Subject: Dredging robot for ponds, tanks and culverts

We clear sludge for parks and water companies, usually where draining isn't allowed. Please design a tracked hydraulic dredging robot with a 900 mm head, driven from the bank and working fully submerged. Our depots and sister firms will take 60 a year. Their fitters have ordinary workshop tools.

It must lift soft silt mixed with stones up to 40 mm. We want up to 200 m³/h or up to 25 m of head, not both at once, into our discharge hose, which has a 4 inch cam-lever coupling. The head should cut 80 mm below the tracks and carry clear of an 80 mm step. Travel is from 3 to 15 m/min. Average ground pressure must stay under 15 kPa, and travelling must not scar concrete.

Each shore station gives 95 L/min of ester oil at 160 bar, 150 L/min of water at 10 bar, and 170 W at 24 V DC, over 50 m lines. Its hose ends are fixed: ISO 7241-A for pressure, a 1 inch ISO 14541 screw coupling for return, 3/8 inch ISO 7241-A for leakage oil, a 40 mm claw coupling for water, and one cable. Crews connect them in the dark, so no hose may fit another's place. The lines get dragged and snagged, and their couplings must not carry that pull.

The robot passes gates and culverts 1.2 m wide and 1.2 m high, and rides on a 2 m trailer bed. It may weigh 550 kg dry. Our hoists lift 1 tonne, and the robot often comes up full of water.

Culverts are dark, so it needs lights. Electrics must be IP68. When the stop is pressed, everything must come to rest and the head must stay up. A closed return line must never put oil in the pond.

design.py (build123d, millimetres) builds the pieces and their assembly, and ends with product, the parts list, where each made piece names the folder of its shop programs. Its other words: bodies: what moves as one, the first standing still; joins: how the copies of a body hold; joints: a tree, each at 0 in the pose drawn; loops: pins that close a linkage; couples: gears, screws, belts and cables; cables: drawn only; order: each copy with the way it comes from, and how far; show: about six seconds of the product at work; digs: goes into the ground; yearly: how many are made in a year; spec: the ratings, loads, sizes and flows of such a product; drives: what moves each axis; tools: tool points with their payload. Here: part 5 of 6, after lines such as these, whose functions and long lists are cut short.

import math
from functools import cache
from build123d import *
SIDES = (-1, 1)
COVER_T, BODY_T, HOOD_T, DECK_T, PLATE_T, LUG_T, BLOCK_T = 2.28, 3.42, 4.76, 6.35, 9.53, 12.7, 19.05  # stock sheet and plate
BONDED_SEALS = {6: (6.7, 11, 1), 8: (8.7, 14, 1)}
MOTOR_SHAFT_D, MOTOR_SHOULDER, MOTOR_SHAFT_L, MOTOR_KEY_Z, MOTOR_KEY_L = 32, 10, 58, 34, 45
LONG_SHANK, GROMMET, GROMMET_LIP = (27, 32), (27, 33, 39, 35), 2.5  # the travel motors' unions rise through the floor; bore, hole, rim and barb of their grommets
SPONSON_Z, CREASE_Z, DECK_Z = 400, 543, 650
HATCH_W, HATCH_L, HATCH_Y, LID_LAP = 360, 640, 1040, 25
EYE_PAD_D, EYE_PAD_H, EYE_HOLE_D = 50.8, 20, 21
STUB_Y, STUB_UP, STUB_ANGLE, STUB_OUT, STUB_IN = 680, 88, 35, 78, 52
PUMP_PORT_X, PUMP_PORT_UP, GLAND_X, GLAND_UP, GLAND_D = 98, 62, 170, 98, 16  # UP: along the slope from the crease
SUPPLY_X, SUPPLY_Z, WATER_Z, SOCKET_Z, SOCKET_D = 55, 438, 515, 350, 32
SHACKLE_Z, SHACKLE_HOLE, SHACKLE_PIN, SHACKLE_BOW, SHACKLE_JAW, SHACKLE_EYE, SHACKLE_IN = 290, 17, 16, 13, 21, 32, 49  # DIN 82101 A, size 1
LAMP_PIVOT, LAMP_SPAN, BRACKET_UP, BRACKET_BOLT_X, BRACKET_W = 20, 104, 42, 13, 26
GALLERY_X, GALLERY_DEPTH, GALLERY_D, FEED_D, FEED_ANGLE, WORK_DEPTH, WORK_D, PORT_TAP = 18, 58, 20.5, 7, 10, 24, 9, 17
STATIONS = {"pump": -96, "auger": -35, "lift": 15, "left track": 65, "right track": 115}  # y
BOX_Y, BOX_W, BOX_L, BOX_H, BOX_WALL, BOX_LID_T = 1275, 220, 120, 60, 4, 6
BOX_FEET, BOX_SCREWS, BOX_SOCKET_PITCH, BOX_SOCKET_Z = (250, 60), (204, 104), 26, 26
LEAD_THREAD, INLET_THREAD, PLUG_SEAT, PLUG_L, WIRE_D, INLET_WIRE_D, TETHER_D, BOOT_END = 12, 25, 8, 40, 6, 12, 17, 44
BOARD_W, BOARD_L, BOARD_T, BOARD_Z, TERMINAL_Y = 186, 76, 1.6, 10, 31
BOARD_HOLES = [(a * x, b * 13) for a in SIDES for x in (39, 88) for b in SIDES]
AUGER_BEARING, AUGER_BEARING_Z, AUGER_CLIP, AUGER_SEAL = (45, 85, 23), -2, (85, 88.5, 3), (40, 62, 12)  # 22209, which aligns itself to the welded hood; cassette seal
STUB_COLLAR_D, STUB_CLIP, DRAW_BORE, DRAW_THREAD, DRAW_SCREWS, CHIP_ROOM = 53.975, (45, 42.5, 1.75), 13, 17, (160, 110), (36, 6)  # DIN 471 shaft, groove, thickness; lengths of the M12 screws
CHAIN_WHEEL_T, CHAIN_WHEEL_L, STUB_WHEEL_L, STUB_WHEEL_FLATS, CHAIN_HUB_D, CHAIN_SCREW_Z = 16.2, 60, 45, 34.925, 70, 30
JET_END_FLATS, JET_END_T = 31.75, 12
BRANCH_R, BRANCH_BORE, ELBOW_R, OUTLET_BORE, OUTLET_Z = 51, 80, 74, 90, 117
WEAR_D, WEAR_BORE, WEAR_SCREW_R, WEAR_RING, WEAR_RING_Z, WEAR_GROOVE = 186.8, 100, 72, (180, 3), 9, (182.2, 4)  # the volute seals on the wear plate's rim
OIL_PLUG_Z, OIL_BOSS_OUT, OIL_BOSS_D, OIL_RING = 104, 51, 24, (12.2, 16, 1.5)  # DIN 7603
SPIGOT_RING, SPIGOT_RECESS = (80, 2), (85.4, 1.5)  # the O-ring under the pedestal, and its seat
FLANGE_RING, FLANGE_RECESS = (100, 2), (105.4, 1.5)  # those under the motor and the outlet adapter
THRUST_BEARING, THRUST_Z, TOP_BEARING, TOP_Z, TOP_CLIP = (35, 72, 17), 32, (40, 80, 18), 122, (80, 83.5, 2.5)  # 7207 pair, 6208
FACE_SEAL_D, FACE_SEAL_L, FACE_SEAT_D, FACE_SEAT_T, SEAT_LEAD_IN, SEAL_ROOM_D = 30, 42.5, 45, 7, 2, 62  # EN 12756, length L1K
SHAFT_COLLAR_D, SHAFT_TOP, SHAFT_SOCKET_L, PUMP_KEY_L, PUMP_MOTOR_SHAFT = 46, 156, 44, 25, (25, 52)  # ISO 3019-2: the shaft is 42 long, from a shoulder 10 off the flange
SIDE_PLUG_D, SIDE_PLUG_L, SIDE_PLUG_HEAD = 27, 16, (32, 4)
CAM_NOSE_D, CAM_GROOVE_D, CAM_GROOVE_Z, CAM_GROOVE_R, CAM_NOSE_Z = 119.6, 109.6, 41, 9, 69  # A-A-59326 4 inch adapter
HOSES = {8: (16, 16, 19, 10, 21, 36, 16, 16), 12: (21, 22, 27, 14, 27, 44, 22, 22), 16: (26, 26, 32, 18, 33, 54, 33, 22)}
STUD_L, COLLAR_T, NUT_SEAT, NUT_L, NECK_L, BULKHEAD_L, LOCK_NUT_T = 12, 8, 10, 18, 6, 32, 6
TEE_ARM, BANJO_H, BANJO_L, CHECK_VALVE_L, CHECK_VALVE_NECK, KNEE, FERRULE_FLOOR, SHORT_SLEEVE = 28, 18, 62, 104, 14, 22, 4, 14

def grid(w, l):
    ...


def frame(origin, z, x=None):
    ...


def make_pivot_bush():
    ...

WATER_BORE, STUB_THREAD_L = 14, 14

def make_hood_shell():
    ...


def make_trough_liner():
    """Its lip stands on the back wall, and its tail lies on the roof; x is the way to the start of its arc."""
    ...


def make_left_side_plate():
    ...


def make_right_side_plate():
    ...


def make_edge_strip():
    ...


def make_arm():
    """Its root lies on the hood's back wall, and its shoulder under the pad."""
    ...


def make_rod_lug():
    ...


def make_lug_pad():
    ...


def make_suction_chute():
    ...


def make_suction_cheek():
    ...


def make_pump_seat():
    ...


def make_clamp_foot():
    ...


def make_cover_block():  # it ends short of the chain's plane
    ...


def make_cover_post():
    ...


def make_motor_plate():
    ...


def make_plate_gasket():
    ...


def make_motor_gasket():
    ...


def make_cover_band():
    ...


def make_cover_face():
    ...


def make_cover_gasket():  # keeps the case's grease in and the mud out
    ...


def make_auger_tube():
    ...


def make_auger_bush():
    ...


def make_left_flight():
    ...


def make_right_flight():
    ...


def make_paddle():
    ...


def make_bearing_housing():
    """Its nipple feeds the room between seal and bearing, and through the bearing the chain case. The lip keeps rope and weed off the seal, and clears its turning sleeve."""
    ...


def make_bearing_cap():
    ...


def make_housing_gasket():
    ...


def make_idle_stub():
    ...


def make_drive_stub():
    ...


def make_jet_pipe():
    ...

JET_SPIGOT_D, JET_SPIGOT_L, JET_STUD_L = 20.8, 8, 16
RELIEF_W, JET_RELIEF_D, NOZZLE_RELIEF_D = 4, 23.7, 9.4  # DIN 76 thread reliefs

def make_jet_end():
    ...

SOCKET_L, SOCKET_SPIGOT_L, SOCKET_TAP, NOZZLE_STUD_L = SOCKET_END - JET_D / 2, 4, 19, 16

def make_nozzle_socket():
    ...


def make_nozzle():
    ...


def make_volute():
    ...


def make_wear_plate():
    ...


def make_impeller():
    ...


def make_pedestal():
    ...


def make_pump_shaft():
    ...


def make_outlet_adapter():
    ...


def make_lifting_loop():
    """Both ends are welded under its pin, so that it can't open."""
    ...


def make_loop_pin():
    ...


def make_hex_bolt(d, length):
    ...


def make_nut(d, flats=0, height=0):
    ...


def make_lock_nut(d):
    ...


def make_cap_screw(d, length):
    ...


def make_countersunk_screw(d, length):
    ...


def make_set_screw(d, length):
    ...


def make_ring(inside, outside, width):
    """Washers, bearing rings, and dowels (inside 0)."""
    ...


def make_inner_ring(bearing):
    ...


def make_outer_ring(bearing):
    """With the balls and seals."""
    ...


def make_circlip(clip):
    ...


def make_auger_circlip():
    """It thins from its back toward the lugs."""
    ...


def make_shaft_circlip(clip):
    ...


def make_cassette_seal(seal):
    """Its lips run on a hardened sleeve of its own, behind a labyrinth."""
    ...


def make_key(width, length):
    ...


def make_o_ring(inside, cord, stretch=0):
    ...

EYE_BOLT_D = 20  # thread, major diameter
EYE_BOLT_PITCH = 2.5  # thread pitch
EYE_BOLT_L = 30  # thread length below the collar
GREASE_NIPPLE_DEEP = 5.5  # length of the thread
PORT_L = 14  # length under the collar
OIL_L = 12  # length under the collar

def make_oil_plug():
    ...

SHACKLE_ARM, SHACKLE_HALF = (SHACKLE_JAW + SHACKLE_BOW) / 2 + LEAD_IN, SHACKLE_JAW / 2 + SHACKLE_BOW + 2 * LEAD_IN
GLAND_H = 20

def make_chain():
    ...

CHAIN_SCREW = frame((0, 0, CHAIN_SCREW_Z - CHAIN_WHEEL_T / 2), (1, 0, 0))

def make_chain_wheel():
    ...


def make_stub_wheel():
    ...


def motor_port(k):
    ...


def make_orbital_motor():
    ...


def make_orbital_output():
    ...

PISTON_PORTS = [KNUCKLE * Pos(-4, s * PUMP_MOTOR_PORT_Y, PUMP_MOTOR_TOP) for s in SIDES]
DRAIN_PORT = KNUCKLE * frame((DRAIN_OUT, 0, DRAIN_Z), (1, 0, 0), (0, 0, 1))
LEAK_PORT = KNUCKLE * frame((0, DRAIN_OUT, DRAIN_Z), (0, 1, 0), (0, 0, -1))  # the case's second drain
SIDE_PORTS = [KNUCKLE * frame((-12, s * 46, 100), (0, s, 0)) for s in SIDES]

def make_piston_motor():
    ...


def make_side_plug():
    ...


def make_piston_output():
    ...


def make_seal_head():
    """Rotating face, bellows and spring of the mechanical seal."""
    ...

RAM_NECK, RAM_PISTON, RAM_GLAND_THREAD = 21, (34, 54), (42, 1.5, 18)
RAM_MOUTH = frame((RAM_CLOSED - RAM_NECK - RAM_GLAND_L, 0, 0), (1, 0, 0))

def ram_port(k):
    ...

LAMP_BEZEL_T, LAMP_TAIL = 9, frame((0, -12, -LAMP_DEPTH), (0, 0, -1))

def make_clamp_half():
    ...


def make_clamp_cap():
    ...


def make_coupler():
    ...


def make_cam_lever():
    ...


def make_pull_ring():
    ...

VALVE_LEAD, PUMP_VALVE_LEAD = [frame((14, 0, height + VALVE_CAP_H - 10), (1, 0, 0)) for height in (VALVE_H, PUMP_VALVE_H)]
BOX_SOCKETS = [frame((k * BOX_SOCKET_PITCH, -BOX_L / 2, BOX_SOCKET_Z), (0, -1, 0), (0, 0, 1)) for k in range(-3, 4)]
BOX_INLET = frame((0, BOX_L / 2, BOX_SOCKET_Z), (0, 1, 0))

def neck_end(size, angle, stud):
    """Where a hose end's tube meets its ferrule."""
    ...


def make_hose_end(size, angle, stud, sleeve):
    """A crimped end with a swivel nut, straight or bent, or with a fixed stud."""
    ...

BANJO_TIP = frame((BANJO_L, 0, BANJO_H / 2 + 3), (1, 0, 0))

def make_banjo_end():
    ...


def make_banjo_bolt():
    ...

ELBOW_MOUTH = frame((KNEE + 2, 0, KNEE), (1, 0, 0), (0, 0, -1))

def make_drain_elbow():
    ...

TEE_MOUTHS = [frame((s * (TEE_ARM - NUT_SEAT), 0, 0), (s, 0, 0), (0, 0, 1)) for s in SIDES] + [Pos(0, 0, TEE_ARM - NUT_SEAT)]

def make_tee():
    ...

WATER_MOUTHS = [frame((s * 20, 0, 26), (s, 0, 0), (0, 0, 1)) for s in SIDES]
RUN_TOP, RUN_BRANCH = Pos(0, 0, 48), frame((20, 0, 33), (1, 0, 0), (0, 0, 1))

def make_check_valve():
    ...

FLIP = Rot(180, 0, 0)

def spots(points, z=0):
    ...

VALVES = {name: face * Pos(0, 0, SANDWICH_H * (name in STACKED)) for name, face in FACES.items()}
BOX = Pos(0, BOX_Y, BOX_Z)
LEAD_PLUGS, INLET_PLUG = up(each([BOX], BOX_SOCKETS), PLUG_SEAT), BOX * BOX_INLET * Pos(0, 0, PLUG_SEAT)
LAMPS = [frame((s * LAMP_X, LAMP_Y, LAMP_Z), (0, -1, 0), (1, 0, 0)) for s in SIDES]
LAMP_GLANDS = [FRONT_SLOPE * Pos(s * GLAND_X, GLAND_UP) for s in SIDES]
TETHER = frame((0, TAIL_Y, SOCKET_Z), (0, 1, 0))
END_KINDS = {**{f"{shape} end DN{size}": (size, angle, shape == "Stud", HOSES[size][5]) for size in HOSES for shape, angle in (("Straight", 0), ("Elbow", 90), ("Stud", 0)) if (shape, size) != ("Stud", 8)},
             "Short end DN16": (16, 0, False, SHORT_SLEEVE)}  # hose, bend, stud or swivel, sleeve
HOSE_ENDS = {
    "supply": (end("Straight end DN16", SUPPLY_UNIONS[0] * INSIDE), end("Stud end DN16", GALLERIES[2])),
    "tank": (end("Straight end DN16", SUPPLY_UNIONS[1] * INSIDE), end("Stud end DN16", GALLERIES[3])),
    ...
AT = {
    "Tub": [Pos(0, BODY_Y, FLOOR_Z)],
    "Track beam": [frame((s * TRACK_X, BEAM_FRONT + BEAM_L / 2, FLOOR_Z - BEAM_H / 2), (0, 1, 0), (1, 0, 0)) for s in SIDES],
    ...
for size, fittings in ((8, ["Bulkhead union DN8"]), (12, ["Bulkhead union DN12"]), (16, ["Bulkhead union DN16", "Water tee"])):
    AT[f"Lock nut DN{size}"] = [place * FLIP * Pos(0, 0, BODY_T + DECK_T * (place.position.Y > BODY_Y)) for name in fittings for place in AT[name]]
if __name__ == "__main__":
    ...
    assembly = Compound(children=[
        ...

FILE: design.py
        *[at * make_hex_bolt(16, 80) for at in AT["Base pin bolt"]],  # Base pin bolt
        *[at * make_hex_bolt(16, 90) for at in AT["Eye pin bolt"]],  # Eye pin bolt
        *[at * make_lock_nut(16) for at in AT["Pin nut"]],  # Pin nut
        *[at * make_banjo_bolt() for at in AT["Banjo bolt"]],  # Banjo bolt
        *[at * make_hood_shell() for at in AT["Hood shell"]],  # Hood shell
        *[at * make_left_side_plate() for at in AT["Left side plate"]],  # Left side plate
        *[at * make_right_side_plate() for at in AT["Right side plate"]],  # Right side plate
        *[at * make_trough_liner() for at in AT["Trough liner"]],  # Trough liner
        *[at * make_arm() for at in AT["Arm"]],  # Arm
        *[at * make_pivot_bush() for at in AT["Pivot bush"]],  # Pivot bush
        *[at * make_lug_pad() for at in AT["Lug pad"]],  # Lug pad
        *[at * make_rod_lug() for at in AT["Rod lug"]],  # Rod lug
        *[at * make_suction_chute() for at in AT["Suction chute"]],  # Suction chute
        *[at * make_suction_cheek() for at in AT["Suction cheek"]],  # Suction cheek
        *[at * make_pump_seat() for at in AT["Pump seat"]],  # Pump seat
        *[at * make_clamp_foot() for at in AT["Clamp foot"]],  # Clamp foot
        *[at * make_cover_block() for at in AT["Cover block"]],  # Cover block
        *[at * make_cover_post() for at in AT["Cover post"]],  # Cover post
        *[at * make_edge_strip() for at in AT["Edge strip"]],  # Edge strip
        *[at * make_hex_bolt(8, 25) for at in AT["Strip bolt"]],  # Strip bolt
        *[at * make_lock_nut(8) for at in AT["Strip nut"]],  # Strip nut
        *[at * make_bearing_housing() for at in AT["Bearing housing"]],  # Bearing housing
        *[at * make_housing_gasket() for at in AT["Housing gasket"]],  # Housing gasket
        *[at * make_cassette_seal(AUGER_SEAL) for at in AT["Auger seal"]],  # Auger seal
        *[at * make_inner_ring(AUGER_BEARING) for at in AT["Auger bearing inner"]],  # Auger bearing inner
        *[at * make_outer_ring(AUGER_BEARING) for at in AT["Auger bearing outer"]],  # Auger bearing outer
        *[at * make_auger_circlip() for at in AT["Auger circlip"]],  # Auger circlip
        *[at * make_shaft_circlip(STUB_CLIP) for at in AT["Stub circlip"]],  # Stub circlip
        *[at * make_hex_bolt(10, 70) for at in AT["Housing bolt"]],  # Housing bolt
        *[at * make_lock_nut(10) for at in AT["Housing nut"]],  # Housing nut
        *[at * make_bearing_cap() for at in AT["Bearing cap"]],  # Bearing cap
        *[at * make_motor_plate() for at in AT["Motor plate"]],  # Motor plate
        *[at * make_plate_gasket() for at in AT["Plate gasket"]],  # Plate gasket
        *[at * make_motor_gasket() for at in AT["Motor gasket"]],  # Motor gasket
        *[at * make_ring(10.5, 20, 2) for at in AT["Plate washer"]],  # Plate washer
        *[at * make_hex_bolt(10, 25) for at in AT["Plate bolt"]],  # Plate bolt
        *[at * make_orbital_motor() for at in AT["Auger motor"]],  # Auger motor
        *[at * make_orbital_output() for at in AT["Auger motor shaft"]],  # Auger motor shaft
        *[at * make_hex_bolt(12, 30) for at in AT["Auger motor bolt"]],  # Auger motor bolt
        *[at * make_chain_wheel() for at in AT["Chain wheel"]],  # Chain wheel
        *[at * make_stub_wheel() for at in AT["Stub wheel"]],  # Stub wheel
        *[at * make_set_screw(8, 12) for at in AT["Wheel set screw"]],  # Wheel set screw
        *[at * make_chain() for at in AT["Chain"]],  # Chain
        *[at * make_cover_gasket() for at in AT["Cover gasket"]],  # Cover gasket
        *[at * make_cover_band() for at in AT["Cover band"]],  # Cover band
        *[at * make_cover_face() for at in AT["Cover face"]],  # Cover face
        *[at * make_cap_screw(6, 10) for at in AT["Cover screw"]],  # Cover screw
        *[at * make_ring(*BONDED_SEALS[6]) for at in AT["Cover screw seal"]],  # Cover screw seal
        *[at * make_hex_bolt(8, 16) for at in AT["Post bolt"]],  # Post bolt
        *[at * make_ring(*BONDED_SEALS[8]) for at in AT["Post bolt seal"]],  # Post bolt seal
        *[at * make_auger_tube() for at in AT["Auger tube"]],  # Auger tube
        *[at * make_auger_bush() for at in AT["Auger bush"]],  # Auger bush
        *[at * make_left_flight() for at in AT["Left flight"]],  # Left flight
        *[at * make_right_flight() for at in AT["Right flight"]],  # Right flight
        *[at * make_paddle() for at in AT["Paddle"]],  # Paddle
        *[at * make_drive_stub() for at in AT["Drive stub"]],  # Drive stub
        *[at * make_idle_stub() for at in AT["Idle stub"]],  # Idle stub
        *[at * make_cap_screw(12, DRAW_SCREWS[0]) for at in AT["Drive stub screw"]],  # Drive stub screw
        *[at * make_cap_screw(12, DRAW_SCREWS[1]) for at in AT["Idle stub screw"]],  # Idle stub screw
        *[at * make_jet_pipe() for at in AT["Jet pipe"]],  # Jet pipe
        *[at * make_jet_end() for at in AT["Jet end"]],  # Jet end
        *[at * make_nozzle_socket() for at in AT["Nozzle socket"]],  # Nozzle socket
        *[at * make_nozzle() for at in AT["Nozzle"]],  # Nozzle
        *[at * make_clamp_half() for at in AT["Clamp half"]],  # Clamp half
        *[at * make_clamp_cap() for at in AT["Clamp cap"]],  # Clamp cap
        *[at * make_hex_bolt(8, 55) for at in AT["Clamp bolt"]],  # Clamp bolt
        *[at * make_wear_plate() for at in AT["Wear plate"]],  # Wear plate
        *[at * make_countersunk_screw(6, 25) for at in AT["Wear plate screw"]],  # Wear plate screw
        *[at * make_o_ring(*WEAR_RING, 1.6) for at in AT["Wear plate ring"]],  # Wear plate ring
        *[at * make_volute() for at in AT["Volute"]],  # Volute
        *[at * make_cap_screw(8, 22) for at in AT["Foot screw"]],  # Foot screw
        *[at * make_pedestal() for at in AT["Pedestal"]],  # Pedestal
        *[at * make_cap_screw(8, 30) for at in AT["Pedestal screw"]],  # Pedestal screw
        *[at * make_pump_shaft() for at in AT["Pump shaft"]],  # Pump shaft
        *[at * make_inner_ring(THRUST_BEARING) for at in AT["Thrust bearing inner"]],  # Thrust bearing inner
        *[at * make_outer_ring(THRUST_BEARING) for at in AT["Thrust bearing outer"]],  # Thrust bearing outer
        *[at * make_inner_ring(TOP_BEARING) for at in AT["Top bearing inner"]],  # Top bearing inner
        *[at * make_outer_ring(TOP_BEARING) for at in AT["Top bearing outer"]],  # Top bearing outer
        *[at * make_circlip(TOP_CLIP) for at in AT["Top circlip"]],  # Top circlip
        *[at * make_ring(FACE_SEAL_D + 2, FACE_SEAT_D, FACE_SEAT_T) for at in AT["Seal seat"]],  # Seal seat
        *[at * make_seal_head() for at in AT["Seal head"]],  # Seal head
        *[at * make_key(8, PUMP_KEY_L) for at in AT["Pump key"]],  # Pump key
        *[at * make_impeller() for at in AT["Impeller"]],  # Impeller
        *[at * make_ring(*OIL_RING) for at in AT["Oil plug ring"]],  # Oil plug ring
        *[at * make_oil_plug() for at in AT["Oil plug"]],  # Oil plug
        *[at * make_o_ring(*SPIGOT_RING) for at in AT["Spigot ring"]],  # Spigot ring
        *[at * make_o_ring(*FLANGE_RING) for at in AT["Flange ring"]],  # Flange ring
        *[at * make_lifting_loop() for at in AT["Lifting loop"]],  # Lifting loop
        *[at * make_loop_pin() for at in AT["Loop pin"]],  # Loop pin
        *[at * make_piston_motor() for at in AT["Pump motor"]],  # Pump motor
        *[at * make_piston_output() for at in AT["Pump motor shaft"]],  # Pump motor shaft
        *[at * make_side_plug() for at in AT["Side plug"]],  # Side plug
        *[at * make_hex_bolt(10, 30) for at in AT["Pump motor screw"]],  # Pump motor screw
        *[at * make_drain_elbow() for at in AT["Drain elbow"]],  # Drain elbow
        *[at * make_check_valve() for at in AT["Check valve"]],  # Check valve
        *[at * make_outlet_adapter() for at in AT["Outlet adapter"]],  # Outlet adapter
        *[at * make_cap_screw(6, 20) for at in AT["Outlet screw"]],  # Outlet screw
        *[at * make_coupler() for at in AT["Coupler"]],  # Coupler
        *[at * make_ring(OUTLET_BORE + 8, CAM_NOSE_D + 0.8, 7) for at in AT["Coupler gasket"]],  # Coupler gasket
        *[at * make_cam_lever() for at in AT["Cam lever"]],  # Cam lever
        *[at * make_ring(0, 6, 30) for at in AT["Cam pin"]],  # Cam pin

        *[at * make_pull_ring() for at in AT["Pull ring"]],  # Pull ring
        *[at * make_tee() for at in AT["Tee"]],  # Tee
        *[at * make_nut(16, 22, LOCK_NUT_T) for at in AT["Lock nut DN8"]],  # Lock nut DN8
        *[at * make_nut(22, 27, LOCK_NUT_T) for at in AT["Lock nut DN12"]],  # Lock nut DN12
        *[at * make_nut(26, 32, LOCK_NUT_T) for at in AT["Lock nut DN16"]],  # Lock nut DN16
        *[at * make_banjo_end() for at in AT["Banjo end"]],  # Banjo end
        *[at * make_hose_end(*END_KINDS["Straight end DN8"]) for at in AT["Straight end DN8"]],  # Straight end DN8
        *[at * make_hose_end(*END_KINDS["Elbow end DN8"]) for at in AT["Elbow end DN8"]],  # Elbow end DN8
        *[at * make_hose_end(*END_KINDS["Straight end DN12"]) for at in AT["Straight end DN12"]],  # Straight end DN12
        *[at * make_hose_end(*END_KINDS["Elbow end DN12"]) for at in AT["Elbow end DN12"]],  # Elbow end DN12
        *[at * make_hose_end(*END_KINDS["Stud end DN12"]) for at in AT["Stud end DN12"]],  # Stud end DN12
        *[at * make_hose_end(*END_KINDS["Straight end DN16"]) for at in AT["Straight end DN16"]],  # Straight end DN16
        *[at * make_hose_end(*END_KINDS["Elbow end DN16"]) for at in AT["Elbow end DN16"]],  # Elbow end DN16
        *[at * make_hose_end(*END_KINDS["Stud end DN16"]) for at in AT["Stud end DN16"]],  # Stud end DN16
        *[at * make_hose_end(*END_KINDS["Short end DN16"]) for at in AT["Short end DN16"]],  # Short end DN16
    ])

GREEN, YELLOW, BLUE, GREY, BLACK = "#8cc81e paint", "#e0b818 paint", "#3c7fd0 paint", "#54585a paint", "black paint"
STEEL, ZINC, YELLOW_ZINC, RUBBER, PAPER = "mild steel S235", "zinc steel", "#d8c088 zinc steel", "black rubber", "#6a7a60 card"
WHEEL_NAMES = ["left idler", "right idler", *[f"{side} roller {k}" for side in ("left", "right") for k in (1, 2, 3)]]


def copies(pieces, *numbers):
    return [f"{name}-{n}" for name in pieces.split(", ") for n in numbers or range(1, len(AT[name]) + 1)]


def made(name, material=STEEL, finish=GREEN, **more):
    return {"folder": name.lower().replace(" ", "_"), "material": material, "finish": finish, **more}


def bought(name, grams, finish, *threads, material="steel", **more):
    return {"bought": name, "grams": grams, "finish": finish, "material": material, **({"threads": threads} if threads else {}), **more}


def male(d, pitch, start, stop, at=Location()):
    return {"male": True, "d": d, "pitch": pitch, "from": tuple((at * Pos(0, 0, start)).position), "to": tuple((at * Pos(0, 0, stop)).position)}


def female(*sizes):
    return {**male(*sizes), "male": False}


def union(size, below, length, grams):
    return bought(f"{'bulkhead' if length > STUD_L else 'stud'} union M{HOSES[size][1]} x 1.5 to M{below} x 1.5{'' if length > STUD_L else ' with captive seal'}, 315 bar", grams, ZINC, male(HOSES[size][1], 1.5, COLLAR_T + STUD_L, COLLAR_T), male(below, 1.5, 0, -length))


def box_socket(thread, pins, grams):
    return bought(f"keyed wet-mate bulkhead socket M{thread} x 1.5 with O-ring, {pins}, IP68", grams, "brass", male(thread, 1.5, 0, -8), male(thread, 1.5, PLUG_SEAT + 10, PLUG_SEAT), material="brass")


def wet_plug(thread, pins, grams):
    return bought(f"keyed wet-mate cable plug with M{thread} x 1.5 sleeve, {pins}, IP68", grams, "black plastic", female(thread, 1.5, 0, 10), material="acetal (POM)")


def hose_end(kind):
    size, angle, stud, _ = END_KINDS[kind]
    thread = male(HOSES[size][7], 1.5, 0, -STUD_L) if stud else female(HOSES[size][1], 1.5, 0, NUT_SEAT)
    return bought(f"crimped hose end DN{size}, {f'{angle} degree' if angle else 'straight'}, M{thread['d']} x 1.5 {'stud with captive seal' if stud else 'swivel'}, 250 bar", round(size * (4.5 + size * 0.55 + angle / 45)), ZINC, thread)


ORBITAL = "orbital hydraulic motor 315 cm3, disc valve, high-pressure shaft seal, 160 bar, 680 N m, SAE B flange, 32 mm keyed shaft"
ORBITAL_CASE = bought(ORBITAL, 10300, BLUE, *[female(22, 1.5, 0, -PORT_TAP, motor_port(k)) for k in (0, 1)], material="cast iron")
ORBITAL_OUTPUT = bought(ORBITAL, 1000, "steel", female(10, 1.5, MOTOR_SHAFT_L, MOTOR_SHAFT_L - 22))
PISTON_MOTOR = "bent-axis hydraulic piston motor 30 cm3, 350 bar, ISO 3019-2 flange 100, 25 mm keyed shaft"
RAM = "hydraulic cylinder 40/25 x 165, eye ends for 16 mm pins, 180 bar"
AUGER_ROLLERS = "spherical roller bearing 22209, 45 x 85 x 23"
LAMP, CAM_LEVER = "underwater lamp, 9 LEDs, 24 V 9 W, IP68", "cam coupler lever with pull ring, 4 inch"
SHACKLE = "dee shackle DIN 82101 A, size 1, 1000 kg, with screw pin"

PIECES = {
    "Tub": made("Tub"),
    "Track beam": made("Track beam"),
    "Cross member": made("Cross member"),
    "Inner cheek": made("Inner cheek"),
    "Motor stay": made("Motor stay"),
    "Outer cheek": made("Outer cheek"),
    "Jack block": made("Jack block", threads=[female(12, 1.75, 0, BLOCK_T)]),
    "Pivot lug": made("Pivot lug"),
    "Left body side": made("Left body side"),
    "Right body side": made("Right body side"),
    "Body front": made("Body front"),
    "Body back": made("Body back"),
    "Tail guard": made("Tail guard"),
    "Guard bar": made("Guard bar"),
    "Deck": made("Deck"),
    "Eye pad": made("Eye pad", threads=[female(EYE_BOLT_D, EYE_BOLT_PITCH, EYE_PAD_H, 0)]),
    "Shelf bar": made("Shelf bar"),
    "Box stand": made("Box stand"),
    "Ram lug": made("Ram lug"),
    "Rail": made("Rail"),
    "Water stub": made("Water stub", threads=[male(26, 1.5, STUB_OUT, STUB_OUT - STUB_THREAD_L), male(26, 1.5, -STUB_IN, STUB_THREAD_L - STUB_IN)]),
    "Idler": made("Idler", "ductile iron", BLACK),
    "Roller": made("Roller", "steel C45", BLACK),
    "Wheel axle": made("Wheel axle", "stainless steel 420", "stainless steel"),
    "Idler axle": made("Idler axle", "stainless steel 420", "stainless steel"),
    "Wheel bearing inner": {"bought": "BEARING 6005"},
    "Wheel bearing outer": {"bought": "BEARING 6005"},
    "Wheel circlip": bought("bore circlip DIN 472 47 x 1.75", 7, "blackened steel", material="spring steel", flexible=True),
    "Wheel seal": bought("cassette shaft seal for mud, 25 x 52 x 10, nbr, with its own hardened sleeve", 50, RUBBER, material="rubber NBR"),
    "Roller bolt": {"bought": "ISO4017 M12x30"},
    "Idler slider": made("Idler slider"),
    "Idler washer": bought("large washer ISO7093 M12, 37 x 3", 22, ZINC),
    "Idler bolt": {"bought": "ISO4017 M12x25"},
    "Jack screw": {"bought": "ISO4017 M12x70"},
    "Jack nut": {"bought": "ISO4032 M12"},
    "Travel motor": ORBITAL_CASE,
    "Travel motor shaft": ORBITAL_OUTPUT,
    "Travel motor bolt": {"bought": "ISO4017 M12x45"},
    "Travel motor nut": {"bought": "ISO7040 M12"},
    "Motor key": bought("parallel key DIN6885 A 10 x 8 x 45, steel C45", 27, "steel"),
    "Sprocket hub": made("Sprocket hub", "alloy steel 42CrMo4"),
    "Sprocket ring": made("Sprocket ring", "wear steel 450 HB", BLACK),
    "End washer": made("End washer", "stainless steel 304", "stainless steel"),
    "Lock washer": bought("wedge lock washer pair DIN 25201 M10, 10.7 x 16.6 x 2.5", 2.3, ZINC),
    "Sprocket bolt": {"bought": "ISO4017 M10x35"},
    "End bolt": {"bought": "ISO4017 M10x25"},
    "Rubber track": bought("rubber track belt 250 x 84 x 32, steel cores and cords", 35000, "#3a3c38 rubber", material="rubber NR"),
    "Manifold": made("Manifold", "aluminium 6061-T6", "anodised aluminium"),
    "Manifold screw": {"bought": "ISO4762 M8x90", "finish": ZINC},
    "Port plug": bought("port plug ISO 9974-4 M22 x 1.5 with captive seal, hexagon socket 10, 400 bar", 51.3, ZINC, male(22, 1.5, -2.25, -PORT_L), material=STEEL),
    "Relief valve": bought("cross-port relief sandwich valve, ISO 4401-03, 315 bar, set to 100 bar", 1400, ZINC),
    "Holding valve": bought("double counterbalance sandwich valve, ISO 4401-03, 315 bar", 1400, ZINC),
    "Work valve": bought("4/3 pressure-compensated proportional oil valve, spring centred, motor spool, ISO 4401-03, 315 bar, 25 L/min, 24 V 30 W, IP68", 1900, BLUE),
    "Lift valve": bought("4/3 pressure-compensated proportional oil valve, spring centred, motor spool, ISO 4401-03, 315 bar, 8 L/min, 24 V 30 W, IP68", 1900, BLUE),
    "Pump valve": bought("4/2 proportional oil valve, spring return with B open to tank, ISO 4401-05, 315 bar, 100 L/min at 5 bar a land, 24 V 30 W, IP68", 4400, BLUE),
    "Travel valve": bought("4/3 pressure-compensated proportional oil valve, closed centre, ISO 4401-03, 315 bar, 8 L/min, 24 V 30 W, IP68", 1900, BLUE),
    "Valve screw": {"bought": "ISO4762 M5x50", "finish": ZINC},
    "Stack screw": {"bought": "ISO4762 M5x90", "finish": ZINC},
    "Pump valve screw": {"bought": "ISO4762 M6x40", "finish": ZINC},
    "Junction box": bought("die-cast enclosure 220 x 120 x 66 with sealed lid, IP68, drilled", 800, "grey paint", *[female(3, 0.5, BOARD_Z, 2, p) for p in spots(BOARD_HOLES)], *[female(4, 0.7, BOX_H, BOX_H - 12, p) for p in spots(grid(*BOX_SCREWS))],
                                   *[female(LEAD_THREAD, 1.5, 0, -BOX_WALL, p) for p in BOX_SOCKETS], female(INLET_THREAD, 1.5, 0, -BOX_WALL, BOX_INLET), material="aluminium"),
    "Driver board": made("Driver board", "FR4", "green plastic"),
    "Board screw": {"bought": "ISO4762 M3x8"},
    "Box lid": bought("sealed lid of a die-cast enclosure 220 x 120", 400, "grey paint", material="aluminium"),
    "Box lid screw": {"bought": "ISO4762 M4x16", "finish": ZINC},
    "Box screw": {"bought": "ISO4762 M6x10", "finish": ZINC},
    "Box socket": box_socket(LEAD_THREAD, "3 pins, 5 A", 30),
    "Lead plug": wet_plug(LEAD_THREAD, "3 pins, 5 A", 15),
    "Inlet socket": box_socket(INLET_THREAD, "12 pins, 16 A", 110),
    "Inlet plug": wet_plug(INLET_THREAD, "12 pins, 16 A", 50),
    "Cable gland": bought("split long-thread cable gland M16 x 1.5 for 6 mm cable, IP68", 22, "nickel", male(GLAND_D, 1.5, 0, -8), material="brass"),
    "Gland nut": bought("gland lock nut M16 x 1.5", 3, "nickel", female(GLAND_D, 1.5, 0, 3), material="brass"),
    "Tether socket": bought("wet-mate power inlet socket with potted cable boot, 24 V DC supply, 2 power and 10 signal pins, 25 A, M32 x 1.5, IP68", 380, "brass", male(SOCKET_D, 1.5, 0, -20), material="brass"),
    "Tether nut": bought("lock nut M32 x 1.5", 32, "brass", female(SOCKET_D, 1.5, 0, LOCK_NUT_T), material="brass"),
    "Tether clamp": bought("hose clamp half DIN 3015-1, size 2, 16 mm, ribbed", 9, "black plastic", material="PP"),
    "Tether clamp cap": bought("cover plate DIN 3015-1, size 2", 28, ZINC),
    "Tether clamp bolt": {"bought": "ISO4017 M6x45"},
    "Shackle": bought(SHACKLE, 240, ZINC, female(SHACKLE_PIN, 2, -SHACKLE_JAW / 2, -SHACKLE_HALF, frame((0, 0, 0), (1, 0, 0)))),
    "Shackle pin": bought(SHACKLE, 105, ZINC, male(SHACKLE_PIN, 2, -SHACKLE_JAW / 2, -SHACKLE_HALF)),
    "Drain flap": made("Drain flap", "rubber NBR", RUBBER),
    "Flap strip": made("Flap strip"),
    "Flap bolt": {"bought": "ISO4017 M6x20"},
    "Flap nut": {"bought": "ISO7040 M6"},
    "Bulkhead union DN8": union(8, 16, BULKHEAD_L, 60),
    "Bulkhead union DN12": union(12, 22, BULKHEAD_L, 120),
    "Bulkhead union DN16": union(16, 26, BULKHEAD_L, 180),
    "Water tee": bought("bulkhead branch tee M26 x 1.5, 315 bar", 340, ZINC, male(26, 1.5, 0, -BULKHEAD_L), *[male(26, 1.5, NUT_SEAT, 0, m) for m in WATER_MOUTHS]),
    "Return tee": bought("swivel run tee M26 x 1.5 with M22 x 1.5 branch, 315 bar", 230, ZINC, female(26, 1.5, 0, NUT_SEAT), male(26, 1.5, NUT_SEAT, 0, RUN_TOP), male(22, 1.5, NUT_SEAT, 0, RUN_BRANCH)),
    "Quick coupler": bought("quick coupler plug ISO 7241-A, M26 x 1.5, 250 bar", 220, ZINC, female(26, 1.5, 0, NUT_SEAT)),
    "Return coupler": bought("screw coupler socket ISO 14541, 1 inch, M26 x 1.5, 250 bar", 720, ZINC, female(26, 1.5, 0, NUT_SEAT)),
    "Drain coupler": bought("quick coupler plug ISO 7241-A, 3/8 inch, M16 x 1.5, 250 bar", 55, ZINC, female(16, 1.5, 0, NUT_SEAT)),
    "Water coupler": bought("claw coupling for water, 40 mm between the claws, M26 x 1.5, 16 bar", 190, "brass", female(26, 1.5, 0, NUT_SEAT), material="brass"),
    "Port union DN8": union(8, 22, STUD_L, 65),
    "Long union DN8": bought("long stud union M16 x 1.5 to M22 x 1.5 with captive seal, 315 bar", 200, ZINC, male(16, 1.5, COLLAR_T + STUD_L, COLLAR_T, Pos(0, 0, LONG_SHANK[1])), male(22, 1.5, 0, -STUD_L)),
    "Grommet": bought("rubber grommet 27 x 33 x 39 for a 3.5 mm wall, NBR", 5, RUBBER, material="rubber NBR"),
    "Port union DN12": {**union(12, 22, STUD_L, 80), "finish": "blackened steel"},
    "Port union DN16": union(16, 22, STUD_L, 95),
    "Lamp bracket": made("Lamp bracket"),
    "Bracket bolt": {"bought": "ISO4017 M6x16", "finish": GREEN},
    "Bracket nut": {"bought": "ISO7040 M6"},
    "Lamp housing": bought(LAMP, 900, "stainless steel", *[female(6, 1, 0, -10, frame((s * LAMP_SPAN / 2, 0, -LAMP_PIVOT), (s, 0, 0))) for s in SIDES], material="stainless steel 304"),
    "Lamp module": bought(LAMP, 50, "#d8dccf plastic", material="aluminium"),
    "Lamp mask": bought(LAMP, 30, "black plastic", material="PC"),
    "Lamp gasket": bought(LAMP, 2, RUBBER, material="silicone"),
    "Lamp glass": bought(LAMP, 80, "clear", material="glass"),
    "Lamp bolt": {"bought": "ISO4017 M6x12"},
    "Eye bolt": bought("eye bolt DIN580 M20, 1200 kg, steel C15E, zinc-plated", 450, ZINC, male(EYE_BOLT_D, EYE_BOLT_PITCH, -EYE_BOLT_L, 0), material="forged steel C15E"),
    "Lid gasket": made("Lid gasket", "rubber NBR", RUBBER),
    "Lid": made("Lid"),
    "Lid handle": made("Lid handle"),
    "Lid bolt": {"bought": "ISO4017 M6x12"},
    "Pivot pin": made("Pivot pin", "stainless steel 420", "stainless steel"),
    "Keeper": made("Keeper"),
    "Keeper bolt": {"bought": "ISO4017 M6x12"},
    "Grease nipple": bought("grease nipple M6, DIN 71412 A, straight", 3.1, ZINC, male(6, 1, 0, -GREASE_NIPPLE_DEEP), material="zinc steel"),
    "Ram barrel": bought(RAM, 1870, BLUE, *[female(14, 1.5, 0, -10, ram_port(k)) for k in (0, 1)], female(*RAM_GLAND_THREAD[:2], 0, -RAM_GLAND_THREAD[2] - 2, RAM_MOUTH)),
    "Ram gland": bought(RAM, 280, "black paint", male(*RAM_GLAND_THREAD[:2], 0, -RAM_GLAND_THREAD[2])),
    "Ram pipe": bought(RAM, 250, BLUE),
    "Ram rod": bought(RAM, 1250, GREEN),
    "Base pin bolt": bought("hexagon bolt ISO 4014 M16 x 80, 8.8", 160, GREEN, male(16, 2, -80, -42)),
    "Eye pin bolt": bought("hexagon bolt ISO 4014 M16 x 90, 8.8", 175, GREEN, male(16, 2, -90, -52)),
    "Pin nut": {"bought": "ISO7040 M16", "finish": GREEN},
    "Banjo bolt": bought("banjo bolt DIN 7643 M14 x 1.5 with sealing rings", 45, YELLOW_ZINC, male(14, 1.5, -BANJO_H - 8, -BANJO_H)),
    "Hood shell": made("Hood shell"),
    "Left side plate": made("Left side plate"),
    "Right side plate": made("Right side plate"),
    "Trough liner": made("Trough liner"),
    "Arm": made("Arm"),
    "Pivot bush": made("Pivot bush", "phosphor bronze", "bronze"),
    "Lug pad": made("Lug pad"),
    "Rod lug": made("Rod lug"),
    "Suction chute": made("Suction chute"),
    "Suction cheek": made("Suction cheek"),
    "Pump seat": made("Pump seat"),
    "Clamp foot": made("Clamp foot"),
    "Cover block": made("Cover block"),
    "Cover post": made("Cover post"),
    "Edge strip": made("Edge strip"),
    "Strip bolt": {"bought": "ISO4017 M8x25", "finish": GREEN},
    "Strip nut": {"bought": "ISO7040 M8", "finish": GREEN},
    "Bearing housing": made("Bearing housing"),
    "Housing gasket": made("Housing gasket", "card", PAPER),
    "Auger seal": bought("cassette shaft seal for mud, 40 x 62 x 12, nbr, with its own hardened sleeve", 85, RUBBER, material="rubber NBR"),
    "Auger bearing inner": bought(AUGER_ROLLERS, 170, "steel"),
    "Auger bearing outer": bought(AUGER_ROLLERS, 410, "steel"),
    "Auger circlip": bought("bore circlip DIN 472 85 x 3", 33, "blackened steel", material="spring steel", flexible=True),
    "Stub circlip": bought("shaft circlip DIN 471 45 x 1.75", 7.5, "blackened steel", material="spring steel", flexible=True),
    "Housing bolt": {"bought": "ISO4017 M10x70", "finish": GREEN},
    "Housing nut": {"bought": "ISO7040 M10", "finish": GREEN},
    "Bearing cap": made("Bearing cap"),
    "Motor plate": made("Motor plate"),
    "Plate gasket": made("Plate gasket", "card", PAPER),
    "Motor gasket": made("Motor gasket", "card", PAPER),
    "Plate washer": {"bought": "ISO7089 M10", "finish": GREEN},
    "Plate bolt": {"bought": "ISO4017 M10x25", "finish": GREEN},
    "Auger motor": ORBITAL_CASE,
    "Auger motor shaft": ORBITAL_OUTPUT,
    "Auger motor bolt": {"bought": "ISO4017 M12x30", "finish": "dark grey paint"},
    "Chain wheel": bought("sprocket 16B-1, 14 teeth, hardened, hub 60 long, bore 32, keyway 10", 2100, "steel", female(8, 1.25, CHAIN_HUB_D / 2, MOTOR_SHAFT_D / 2 + 3, CHAIN_SCREW)),
    "Stub wheel": bought("sprocket 16B-1, 14 teeth, hardened, hub 45 long, 1 3/8 inch hexagon bore", 1700, "steel", female(8, 1.25, CHAIN_HUB_D / 2, STUB_WHEEL_FLATS / 2, CHAIN_SCREW)),
    "Wheel set screw": {"bought": "ISO4026 M8x12", "finish": ZINC},
    "Chain": bought("roller chain 16B-1, simplex, 32 pitches, zinc-plated", 2200, ZINC),
    "Cover gasket": made("Cover gasket", "foam", "black foam"),
    "Cover band": made("Cover band"),
    "Cover face": made("Cover face"),
    "Cover screw": {"bought": "ISO4762 M6x10", "finish": "blackened steel"},
    "Cover screw seal": bought("bonded seal M6, 6.7 x 11 x 1, nitrile, 400 bar", 0.4, "blackened steel"),
    "Post bolt": {"bought": "ISO4017 M8x16", "finish": GREEN},
    "Post bolt seal": bought("bonded seal M8, 8.7 x 14 x 1, nitrile, 400 bar", 0.6, ZINC),
    "Auger tube": made("Auger tube"),
    "Auger bush": made("Auger bush", "structural steel S355"),
    "Left flight": made("Left flight"),
    "Right flight": made("Right flight"),
    "Paddle": made("Paddle"),
    "Drive stub": made("Drive stub", "stainless steel 420", "stainless steel"),
    "Idle stub": made("Idle stub", "stainless steel 420", "stainless steel"),
    "Drive stub screw": {"bought": "ISO4762 M12x160", "finish": ZINC},
    "Idle stub screw": {"bought": "ISO4762 M12x110", "finish": ZINC},
    "Jet pipe": made("Jet pipe"),
    "Jet end": made("Jet end", threads=[male(26, 1.5, JET_END_T + JET_STUD_L, JET_END_T + RELIEF_W)]),
    "Nozzle socket": made("Nozzle socket", threads=[female(12, 1.75, SOCKET_L, SOCKET_L - SOCKET_TAP)]),
    "Nozzle": made("Nozzle", "stainless steel 304", threads=[male(12, 1.75, -NOZZLE_STUD_L, -RELIEF_W)]),
    "Clamp half": bought("twin pipe clamp half DIN 3015-3, size 4, 26.9 mm", 30, GREEN, material="PP"),
    "Clamp cap": bought("cover plate DIN 3015-3, size 4", 60, GREEN),
    "Clamp bolt": {"bought": "ISO4017 M8x55", "finish": GREEN},
    "Wear plate": made("Wear plate", "wear steel 450 HB", BLACK),
    "Wear plate screw": {"bought": "ISO10642 M6x25", "finish": ZINC},
    "Wear plate ring": {"bought": "ORING 180x3"},
    "Volute": made("Volute", "ductile iron", YELLOW),
    "Foot screw": {"bought": "ISO4762 M8x22", "finish": ZINC},
    "Pedestal": made("Pedestal", "cast iron", YELLOW),
    "Pedestal screw": {"bought": "ISO4762 M8x30", "finish": YELLOW},
    "Pump shaft": made("Pump shaft", "stainless steel 420", "stainless steel"),
    "Thrust bearing inner": bought("angular contact ball bearing 7207, 35 x 72 x 17", 80, "steel"),
    "Thrust bearing outer": bought("angular contact ball bearing 7207, 35 x 72 x 17", 200, "steel"),
    "Top bearing inner": bought("ball bearing 6208-2RS, 40 x 80 x 18", 110, "steel"),
    "Top bearing outer": bought("ball bearing 6208-2RS, 40 x 80 x 18", 260, "steel"),
    "Top circlip": bought("bore circlip DIN 472 80 x 2.5", 22, "blackened steel", material="spring steel", flexible=True),
    "Seal seat": bought("mechanical seal seat EN 12756, 30 mm, silicon carbide in a nitrile cup", 20, "dark grey plastic", material="ceramic"),
    "Seal head": bought("mechanical seal head EN 12756, 30 mm, silicon carbide face on a sprung bellows, 12 bar", 70, "stainless steel", material="stainless steel 304"),
    "Pump key": bought("parallel key DIN6885 A 8 x 7 x 25, steel C45", 10, "steel"),
    "Impeller": made("Impeller", "alloy steel 42CrMo4", BLACK),
    "Oil plug ring": bought("flat sealing ring DIN 7603 12 x 16 x 1.5, copper, for M12", 1.1, "copper", material="copper, annealed"),
    "Oil plug": bought("screw plug DIN908 M12x1.5, steel, hexagon socket 6", 13.4, ZINC, male(12, 1.5, -2.25, -OIL_L), material=STEEL),
    "Spigot ring": {"bought": "ORING 80x2"},
    "Flange ring": {"bought": "ORING 100x2"},
    "Lifting loop": made("Lifting loop", "stainless steel 304", "stainless steel"),
    "Loop pin": made("Loop pin", "stainless steel 304", "stainless steel"),
    "Pump motor": bought(PISTON_MOTOR, 8600, GREY, *[female(22, 1.5, 0, -PORT_TAP, p) for p in (*PISTON_PORTS, DRAIN_PORT, LEAK_PORT)], *[female(SIDE_PLUG_D, 2, 0, -SIDE_PLUG_L, p) for p in SIDE_PORTS], material="cast iron"),
    "Pump motor shaft": bought(PISTON_MOTOR, 900, "steel"),
    "Side plug": bought("port plug M27 x 2 with captive seal, hexagon socket 12, 400 bar", 80, ZINC, male(SIDE_PLUG_D, 2, 0, 1 - SIDE_PLUG_L)),
    "Pump motor screw": {"bought": "ISO4017 M10x30", "finish": GREY},
    "Drain elbow": bought("adjustable stud elbow M22 x 1.5 with captive seal, 315 bar", 150, ZINC, male(22, 1.5, 0, -STUD_L), male(22, 1.5, NUT_SEAT, 0, ELBOW_MOUTH)),
    "Check valve": bought("in-line check valve M22 x 1.5, 315 bar", 520, GREY, female(22, 1.5, 0, NUT_SEAT), female(22, 1.5, CHECK_VALVE_L, CHECK_VALVE_L - PORT_TAP)),
    "Outlet adapter": made("Outlet adapter", "aluminium 6061-T6", "#3a3a36 hard anodised aluminium"),
    "Outlet screw": {"bought": "ISO4762 M6x20", "finish": "blackened steel"},
    "Coupler": bought("cam and groove coupler A-A-59326 type C, 4 inch, with hose tail", 1300, "aluminium", material="aluminium"),
    "Coupler gasket": bought("cam coupler gasket, 4 inch, NBR", 25, RUBBER, material="rubber NBR"),
    "Cam lever": bought(CAM_LEVER, 130, "brass", material="brass"),
    "Cam pin": {"bought": "ISO2338 6x30"},
    "Pull ring": bought(CAM_LEVER, 4, "brass", material="brass"),
    "Tee": bought("hose tee M16 x 1.5, 315 bar", 110, "blackened steel", *[male(16, 1.5, NUT_SEAT, 0, m) for m in TEE_MOUTHS]),
    "Lock nut DN8": bought("bulkhead lock nut M16 x 1.5", 8, ZINC, female(16, 1.5, 0, LOCK_NUT_T)),
    "Lock nut DN12": bought("bulkhead lock nut M22 x 1.5", 12, ZINC, female(22, 1.5, 0, LOCK_NUT_T)),
    "Lock nut DN16": bought("bulkhead lock nut M26 x 1.5", 17, ZINC, female(26, 1.5, 0, LOCK_NUT_T)),
    "Banjo end": bought("crimped banjo hose end DN8 for M14, 350 bar", 95, YELLOW_ZINC),
    "Straight end DN8": hose_end("Straight end DN8"),
    "Elbow end DN8": hose_end("Elbow end DN8"),
    "Straight end DN12": hose_end("Straight end DN12"),
    "Elbow end DN12": hose_end("Elbow end DN12"),
    "Stud end DN12": hose_end("Stud end DN12"),
    "Straight end DN16": hose_end("Straight end DN16"),
    "Elbow end DN16": hose_end("Elbow end DN16"),
    "Stud end DN16": hose_end("Stud end DN16"),
    "Short end DN16": bought("push-on water hose end DN16, M26 x 1.5 swivel, 20 bar", 120, ZINC, female(26, 1.5, 0, NUT_SEAT)),
}

# Each lead runs from its plug on the box, through a gland if one is on its way, into its unit
LEADS = {
    **{f"{name} valve": [LEAD_PLUGS[k + 1], VALVES[name] * (PUMP_VALVE_LEAD if name == "pump" else VALVE_LEAD) * FLIP] for k, name in enumerate(list(STATIONS)[::-1])},
    **{f"{name} lamp": [LEAD_PLUGS[6 * k], LAMP_GLANDS[k], LAMPS[k] * LAMP_TAIL * FLIP] for k, name in enumerate(("left", "right"))},
    "tether": [INLET_PLUG, TETHER * Pos(0, 0, 12 - BOOT_END)],
}

# Points and headings between the ends of each hose and lead: (body, x, y, z, dx, dy, dz)
# The oil hoses are compact SAE 100R17, 210 bar, and keep its least radius inside the body; the tight loops outside are eased to about three diameters
# With the hood right down, the motors' hoses are at least a fifth longer than their span and the water hoses a tenth; the cylinders' hoses go with their hanging tees,
# and the two that feed the tees keep their slack behind the outlet.
ROUTES = {
    "supply": [("chassis", -36, 1370, 438, 19, -45, -1)],
    "tank": [("chassis", 39, 1380, 437, -19, -47, -1)],
    "leak inside": [("chassis", -120, 860, 290, -14, 46, 14), ("chassis", -170, 1100, 350, -2, 50, 5), ("chassis", -163, 1300, 365, 7, 49, -2)],
    "pump feed inside": [("chassis", -112, 795, 458, 8, -49, 7), ("chassis", -102, 733, 476, 6, -44, 20)],
    "pump return inside": [("chassis", 113, 799, 448, -6, -49, 15), ("chassis", 100, 720, 482, -3, -42, 24)],
    "auger a inside": [("chassis", 83, 871, 483, -27, -40, 13), ("chassis", 24, 821, 505, -45, -22, 10), ("chassis", -60, 787, 514, -42, -24, -1), ("chassis", -115, 731, 504, -23, -44, -12)],
    "auger b inside": [("chassis", -129, 865, 545, -18, -44, -1), ("chassis", -174, 791, 520, -28, -32, -25), ("chassis", -216, 727, 477, -19, -43, -18)],
    "lower inside": [("chassis", -119, 951, 543, 18, -38, 26), ("chassis", -55, 861, 570, 36, -35, -2), ("chassis", 33, 800, 554, 43, -22, -14), ("chassis", 110, 732, 511, 22, -41, -22)],
    "raise inside": [("chassis", 159, 889, 469, 17, -46, -2), ("chassis", 204, 769, 463, 18, -45, -1)],
    "track 1 inside": [("chassis", -114, 1168, 317, -11, 36, -31), ("chassis", -146, 1262, 287, -12, 46, 2)],
    "track 2 inside": [("chassis", 83, 1152, 331, -19, 28, -35), ("chassis", 35, 1210, 291, -35, 34, -10), ("chassis", -31, 1278, 289, -32, 36, 7)],
    "track 3 inside": [("chassis", 110, 1197, 342, 11, 29, -39), ("chassis", 131, 1256, 302, 15, 45, -12)],
    "track 4 inside": [("chassis", -86, 1192, 347, 21, 23, -39), ("chassis", -35, 1246, 307, 34, 35, -5), ("chassis", 34, 1320, 306, 35, 37, -7)],
    "left water inside": [("chassis", -231, 1462, 514, -29, -40, -1), ("chassis", -260, 1302, 512, 10, -47, 0), ("chassis", -219, 1158, 527, 16, -47, 10), ("chassis", -167, 1023, 561, 19, -44, 10),
                          ("chassis", -136, 877, 591, -4, -47, 7)],
    "right water inside": [("chassis", 231, 1461, 514, 29, -41, -1), ("chassis", 258, 1303, 513, -12, -48, 1), ("chassis", 217, 1159, 530, -15, -45, 9), ("chassis", 169, 1022, 561, -18, -44, 11),
                           ("chassis", 136, 876, 591, 4, -48, 7)],
    "left water": [("chassis", -474, 547, 605, -29, -42, 1), ("chassis", -504, 426, 613, 5, -49, 5), ("chassis", -465, 319, 626, 26, -41, 6), ("hood", -416, 218, 638, 14, -47, 6),
                   ("hood", -422, 99, 628, -17, -42, -17), ("hood", -470, 31, 551, -20, -11, -43)],
    "right water": [("chassis", 473, 541, 616, 24, -42, 8), ("chassis", 491, 424, 631, -10, -48, 4), ("chassis", 442, 318, 639, -25, -42, 2), ("hood", 393, 219, 650, -13, -46, 7),
                    ("hood", 396, 96, 638, 14, -43, -19), ("hood", 435, 26, 552, 16, -10, -48)],
    "pump feed": [("chassis", -114, 511, 711, -21, -5, 44), ("chassis", -159, 526, 765, -37, 24, 24), ("hood", -224, 549, 779, -50, 2, -1), ("hood", -286, 528, 779, -39, -32, 0),
                  ("hood", -319, 468, 778, -6, -50, -1), ("hood", -302, 396, 775, 24, -43, -5), ("hood", -260, 337, 778, 38, -32, 11), ("hood", -198, 317, 797, 47, 4, 16)],
    "pump return": [("chassis", 85, 412, 712, -9, -50, -9), ("chassis", 98, 316, 726, 20, -39, 24), ("chassis", 152, 279, 794, 28, 4, 39), ("hood", 190, 334, 869, 2, 43, 26),
                    ("hood", 155, 418, 895, -36, 35, -1), ("hood", 72, 447, 877, -46, -6, -16)],
    "pump drain": [("chassis", 133, 524, 776, -30, 2, 42), ("chassis", 89, 532, 814, -42, 10, 22), ("chassis", 6, 556, 846, -45, 5, 21), ("hood", -65, 534, 903, -25, -28, 33),
                   ("hood", -83, 461, 950, 7, -49, 15), ("hood", -49, 378, 944, 27, -37, -22)],
    "leak": [("chassis", -58, 528, 400, 16, 2, 47), ("hood", 2, 456, 525, 20, -16, 42)],
    "auger a": [("chassis", -136, 402, 465, 0, -44, -21), ("chassis", -123, 331, 452, 23, -43, 0), ("chassis", -85, 294, 454, 44, -22, 4), ("hood", 41, 253, 492, 29, -31, 28),
                ("hood", 52, 192, 533, -15, -43, 20), ("hood", 2, 141, 547, -46, -18, -2), ("hood", -92, 161, 520, -33, 34, -18)],
    "auger b": [("chassis", -246, 420, 452, -9, -47, -20), ("chassis", -237, 373, 426, 25, -37, -26), ("chassis", -193, 345, 402, 45, -10, -13), ("hood", -128, 322, 408, 37, -26, 19),
                ("hood", -101, 271, 446, -3, -39, 32), ("hood", -129, 232, 485, -39, -19, 26)],
    "lower": [("chassis", 150, 430, 492, 34, -37, 3), ("hood", 186, 388, 524, 13, -27, 41), ("hood", 175, 348, 569, -29, -31, 26), ("hood", 128, 309, 575, -38, -28, -18),
              ("hood", 105, 259, 544, 5, -43, -25), ("hood", 82, 210, 512, -37, -25, -22)],
    "raise": [("chassis", 201, 427, 445, -39, -26, -17), ("hood", 138, 399, 449, -40, -20, 22), ("hood", 108, 351, 490, 1, -43, 26), ("hood", 106, 283, 514, 0, -50, 0),
              ("hood", 100, 213, 499, -16, -42, -22), ("hood", 60, 172, 456, -34, -20, -31)],
    "left lower": [("chassis", -200, 435, 519, 31, -40, -11), ("hood", -186, 370, 499, -10, -45, -15), ("hood", -204, 302, 475, -1, -49, -15), ("hood", -181, 241, 463, 34, -37, -3)],
    "left raise": [("hood", -212, 292, 398, 28, -38, -22), ("hood", -196, 250, 379, 11, -48, -16), ("hood", -173, 194, 367, 33, -37, -7)],
    "right lower": [("hood", 205, 405, 465, -34, -14, -25), ("hood", 165, 389, 436, -44, -18, -32), ("hood", 96, 342, 411, -22, -43, -2), ("hood", 83, 241, 432, -25, -44, 15)],
    "right raise": [("hood", 258, 234, 380, -15, -48, 10), ("hood", 235, 173, 407, -29, -35, 20), ("hood", 187, 149, 425, -51, -5, 9), ("hood", 132, 154, 414, -42, 12, -28),
                    ("hood", 91, 168, 367, -35, 6, -37)],
    "right track valve 1": [("chassis", -34, 1131, 595, 37, -22, 24), ("chassis", 14, 1127, 614, 51, 8, 4), ("chassis", 52, 1140, 607, 33, 24, -25), ("chassis", 60, 1165, 573, -19, 21, -40)],
    "left track valve 1": [("chassis", -16, 1126, 594, 19, -39, 24), ("chassis", 15, 1099, 618, 45, -13, 18), ("chassis", 56, 1099, 613, 37, 13, -29), ("chassis", 67, 1115, 577, -16, 18, -42)],
    "lift valve 1": [("chassis", 11, 1145, 583, 40, -31, 3), ("chassis", 46, 1129, 584, 37, -32, 2), ("chassis", 55, 1094, 589, -19, -47, 9)],
    "auger valve 1": [("chassis", 46, 1125, 575, 34, -35, 5), ("chassis", 68, 1084, 584, 8, -49, 10), ("chassis", 63, 1048, 590, -23, -44, 6)],
    "pump valve 1": [("chassis", 82, 1107, 582, 27, -40, -3), ("chassis", 99, 1047, 580, 0, -49, 1), ("chassis", 79, 989, 581, -34, -40, 0)],
    "left lamp 1": [("chassis", -92, 1030, 588, -8, -47, 5), ("chassis", -113, 893, 601, -8, -48, 3), ("chassis", -145, 763, 595, -15, -46, -8)],
    "left lamp 2": [("chassis", -170, 610, 674, -4, 21, 44), ("chassis", -184, 647, 700, -25, 44, 2), ("chassis", -222, 672, 678, -36, -10, -34)],
    "right lamp 1": [("chassis", 107, 1035, 602, 9, -49, 8), ("chassis", 124, 898, 612, 2, -51, 1), ("chassis", 148, 766, 600, 15, -46, -11)],
    "right lamp 2": [("chassis", 170, 610, 673, 3, 21, 44), ("chassis", 185, 648, 701, 27, 44, 3), ("chassis", 222, 672, 679, 36, -10, -34)],
    "tether 1": [("chassis", -1, 1438, 554, -1, 29, -39), ("chassis", -2, 1452, 496, 0, -6, -49), ("chassis", -2, 1445, 436, 0, -4, -49), ("chassis", -1, 1462, 376, 1, 31, -38)],
}


def mouth(body, place, way=1):
    return [body, tuple(place.position), tuple(Plane(place).z_dir * way)]


def sleeve(kind, place):
    """The floor and the rim of the ferrule that a hose is crimped in."""
    length = HOSES[8][5] if kind == "Banjo end" else END_KINDS[kind][3]
    neck = place * (BANJO_TIP * Pos(0, 0, -length) if kind == "Banjo end" else neck_end(*END_KINDS[kind][:3]))
    return neck * Pos(0, 0, FERRULE_FLOOR), neck * Pos(0, 0, length)


def hose(name):
    (kind, start, body), (last_kind, stop, last_body) = HOSE_ENDS[name]
    between = [[b, p[:3], p[3:]] for b, *p in ROUTES.get(name, [])]
    through = [*[mouth(body, p) for p in sleeve(kind, start)], *between, *[mouth(last_body, p, -1) for p in sleeve(last_kind, stop)[::-1]]]
    return {"d": HOSES[END_KINDS[last_kind][0]][0], "finish": "#2c2e30 rubber", "through": through}


def lead(name):
    plug, *glands, last = LEADS[name]
    through = []
    for k, (place, ends) in enumerate([(plug, (PLUG_L - 12, PLUG_L)), *[(gland, (-8, GLAND_H)) for gland in glands]], 1):
        through += [mouth("chassis", place * Pos(0, 0, z)) for z in ends] + [[b, p[:3], p[3:]] for b, *p in ROUTES.get(f"{name} {k}", [])]
    return {"d": TETHER_D if name == "tether" else WIRE_D, "finish": RUBBER, "through": [*through, mouth("chassis", last * Pos(0, 0, -12)), mouth("chassis", last)]}


def tails(socket, d):
    """From a terminal of the board into the back of its socket."""
    return {"d": d, "finish": RUBBER, "through": [mouth("chassis", BOX * socket * Pos(0, 0, z)) for z in (TERMINAL_Y - 6 - BOX_L / 2, -2)]}


def put(name, travel, numbers=None, way=(0, 0, 1)):
    """Steps for copies of a piece, one for each side that they come from; way is in the piece's own axes."""
    steps = {}
    for n in numbers or range(1, len(AT[name]) + 1):
        place = AT[name][n - 1]
        steps.setdefault(tuple(round(v, 4) + 0.0 for v in (place * Pos(*way)).position - place.position), []).append(f"{name}-{n}")
    return [{"put": names, "from": list(side), "travel": travel} for side, names in steps.items()]


def put_round(name, travel, then, numbers=None, way=(0, 0, 1)):
    """Steps for copies that come round a corner; then gives the further moves out, from where the first one ends."""
    steps = []
    for n in numbers or range(1, len(AT[name]) + 1):
        place = AT[name][n - 1]
        clear = (place * Pos(Vector(way) * travel)).position
        moves = [clear - place.position, *(then(clear) if callable(then) else [Vector(then)])]
        steps.append({"put": [f"{name}-{n}"], "path": [tuple(move) for move in moves if move.length > 0.1]})
    return steps


def by_hatch(point):
    under = Vector(min(max(point.X, -95), 95), min(max(point.Y, HATCH_Y - HATCH_L / 2 + 30), HATCH_Y + HATCH_L / 2 - 40), point.Z)
    return [under - point, Vector(0, 0, DECK_Z + 100 - point.Z)]


def bring(copies, side=None, travel=0):
    return [{"put": copies.split(", "), **({"from": list(side), "travel": travel} if side else {})}]


def group(name, steps, side=None, travel=0):
    return [{"group": name, "steps": steps}, *bring("@" + name, side, travel)]


def facing(place, way=1):
    return tuple(Plane(place).z_dir * way)

def one_by_one(name, travel, numbers=None, way=(0, 0, 1)):
    return [step for n in numbers or range(1, len(AT[name]) + 1) for step in put(name, travel, [n], way)]


def bearing(name, n, side, travel):
    return bring(f"{name} bearing inner-{n}, {name} bearing outer-{n}", side, travel)


UP, DOWN, AHEAD, ASTERN, LEFT, RIGHT = (0, 0, 1), (0, 0, -1), (0, -1, 0), (0, 1, 0), (-1, 0, 0), (1, 0, 0)
OUT = {1: LEFT, 2: RIGHT}
INWARD = {1: RIGHT, 2: LEFT}


def frame_steps():
    """The cheeks are welded on with spacers bolted between them, so that the gap fits; the pivot lugs are then reamed in line through them."""
    steps = bring("Tub-1") + bring("Cross member-1, Cross member-2, Motor stay-1, Motor stay-2", DOWN, 60)
    for n in (1, 2):
        steps += bring(f"Inner cheek-{n}", OUT[n], 20) + bring(f"Track beam-{n}", OUT[n], 110) + bring(f"Outer cheek-{n}", OUT[n], 20)
    steps += bring("Jack block-1, Jack block-3", LEFT, 30) + bring("Jack block-2, Jack block-4", RIGHT, 30) + put("Pivot lug", 90, way=(-1, 0, 0))
    steps += bring("Left body side-1", UP, 30) + bring("Right body side-1", UP, 30) + bring("Shelf bar-1, Shelf bar-2", UP, 260) + put("Box stand", 260) + bring("Body front-1", AHEAD, 120) + bring("Body back-1", ASTERN, 120)
    return steps + group("deck", bring("Deck-1") + put("Eye pad", 10, way=DOWN), UP, 45) + put("Ram lug", 60, way=(-1, 0, 0)) + put("Rail", 30) + put("Water stub", 70) + bring("Tail guard-1", ASTERN, 20) + bring("Guard bar-1", ASTERN, 50)


def wheel_name(k):
    return f"Idler-{k}" if k <= 2 else f"Roller-{k - 2}"


def wheel_steps(k):
    shaft, ends = f"Idler axle-{k}" if k <= 2 else f"Wheel axle-{k - 2}", (2 * k - 1, 2 * k)
    steps = bring(wheel_name(k)) + bearing("Wheel", ends[1], LEFT, 30) + put("Wheel circlip", 18, ends[1:]) + bring(shaft, RIGHT, 135) + bearing("Wheel", ends[0], RIGHT, 60)
    return group(f"wheel {k}", steps + put("Wheel circlip", 48, ends[:1]) + put("Wheel seal", 44, ends) + put("Grease nipple", 90, [k + 2]), *((AHEAD, 170) if k <= 2 else (DOWN, 90)))
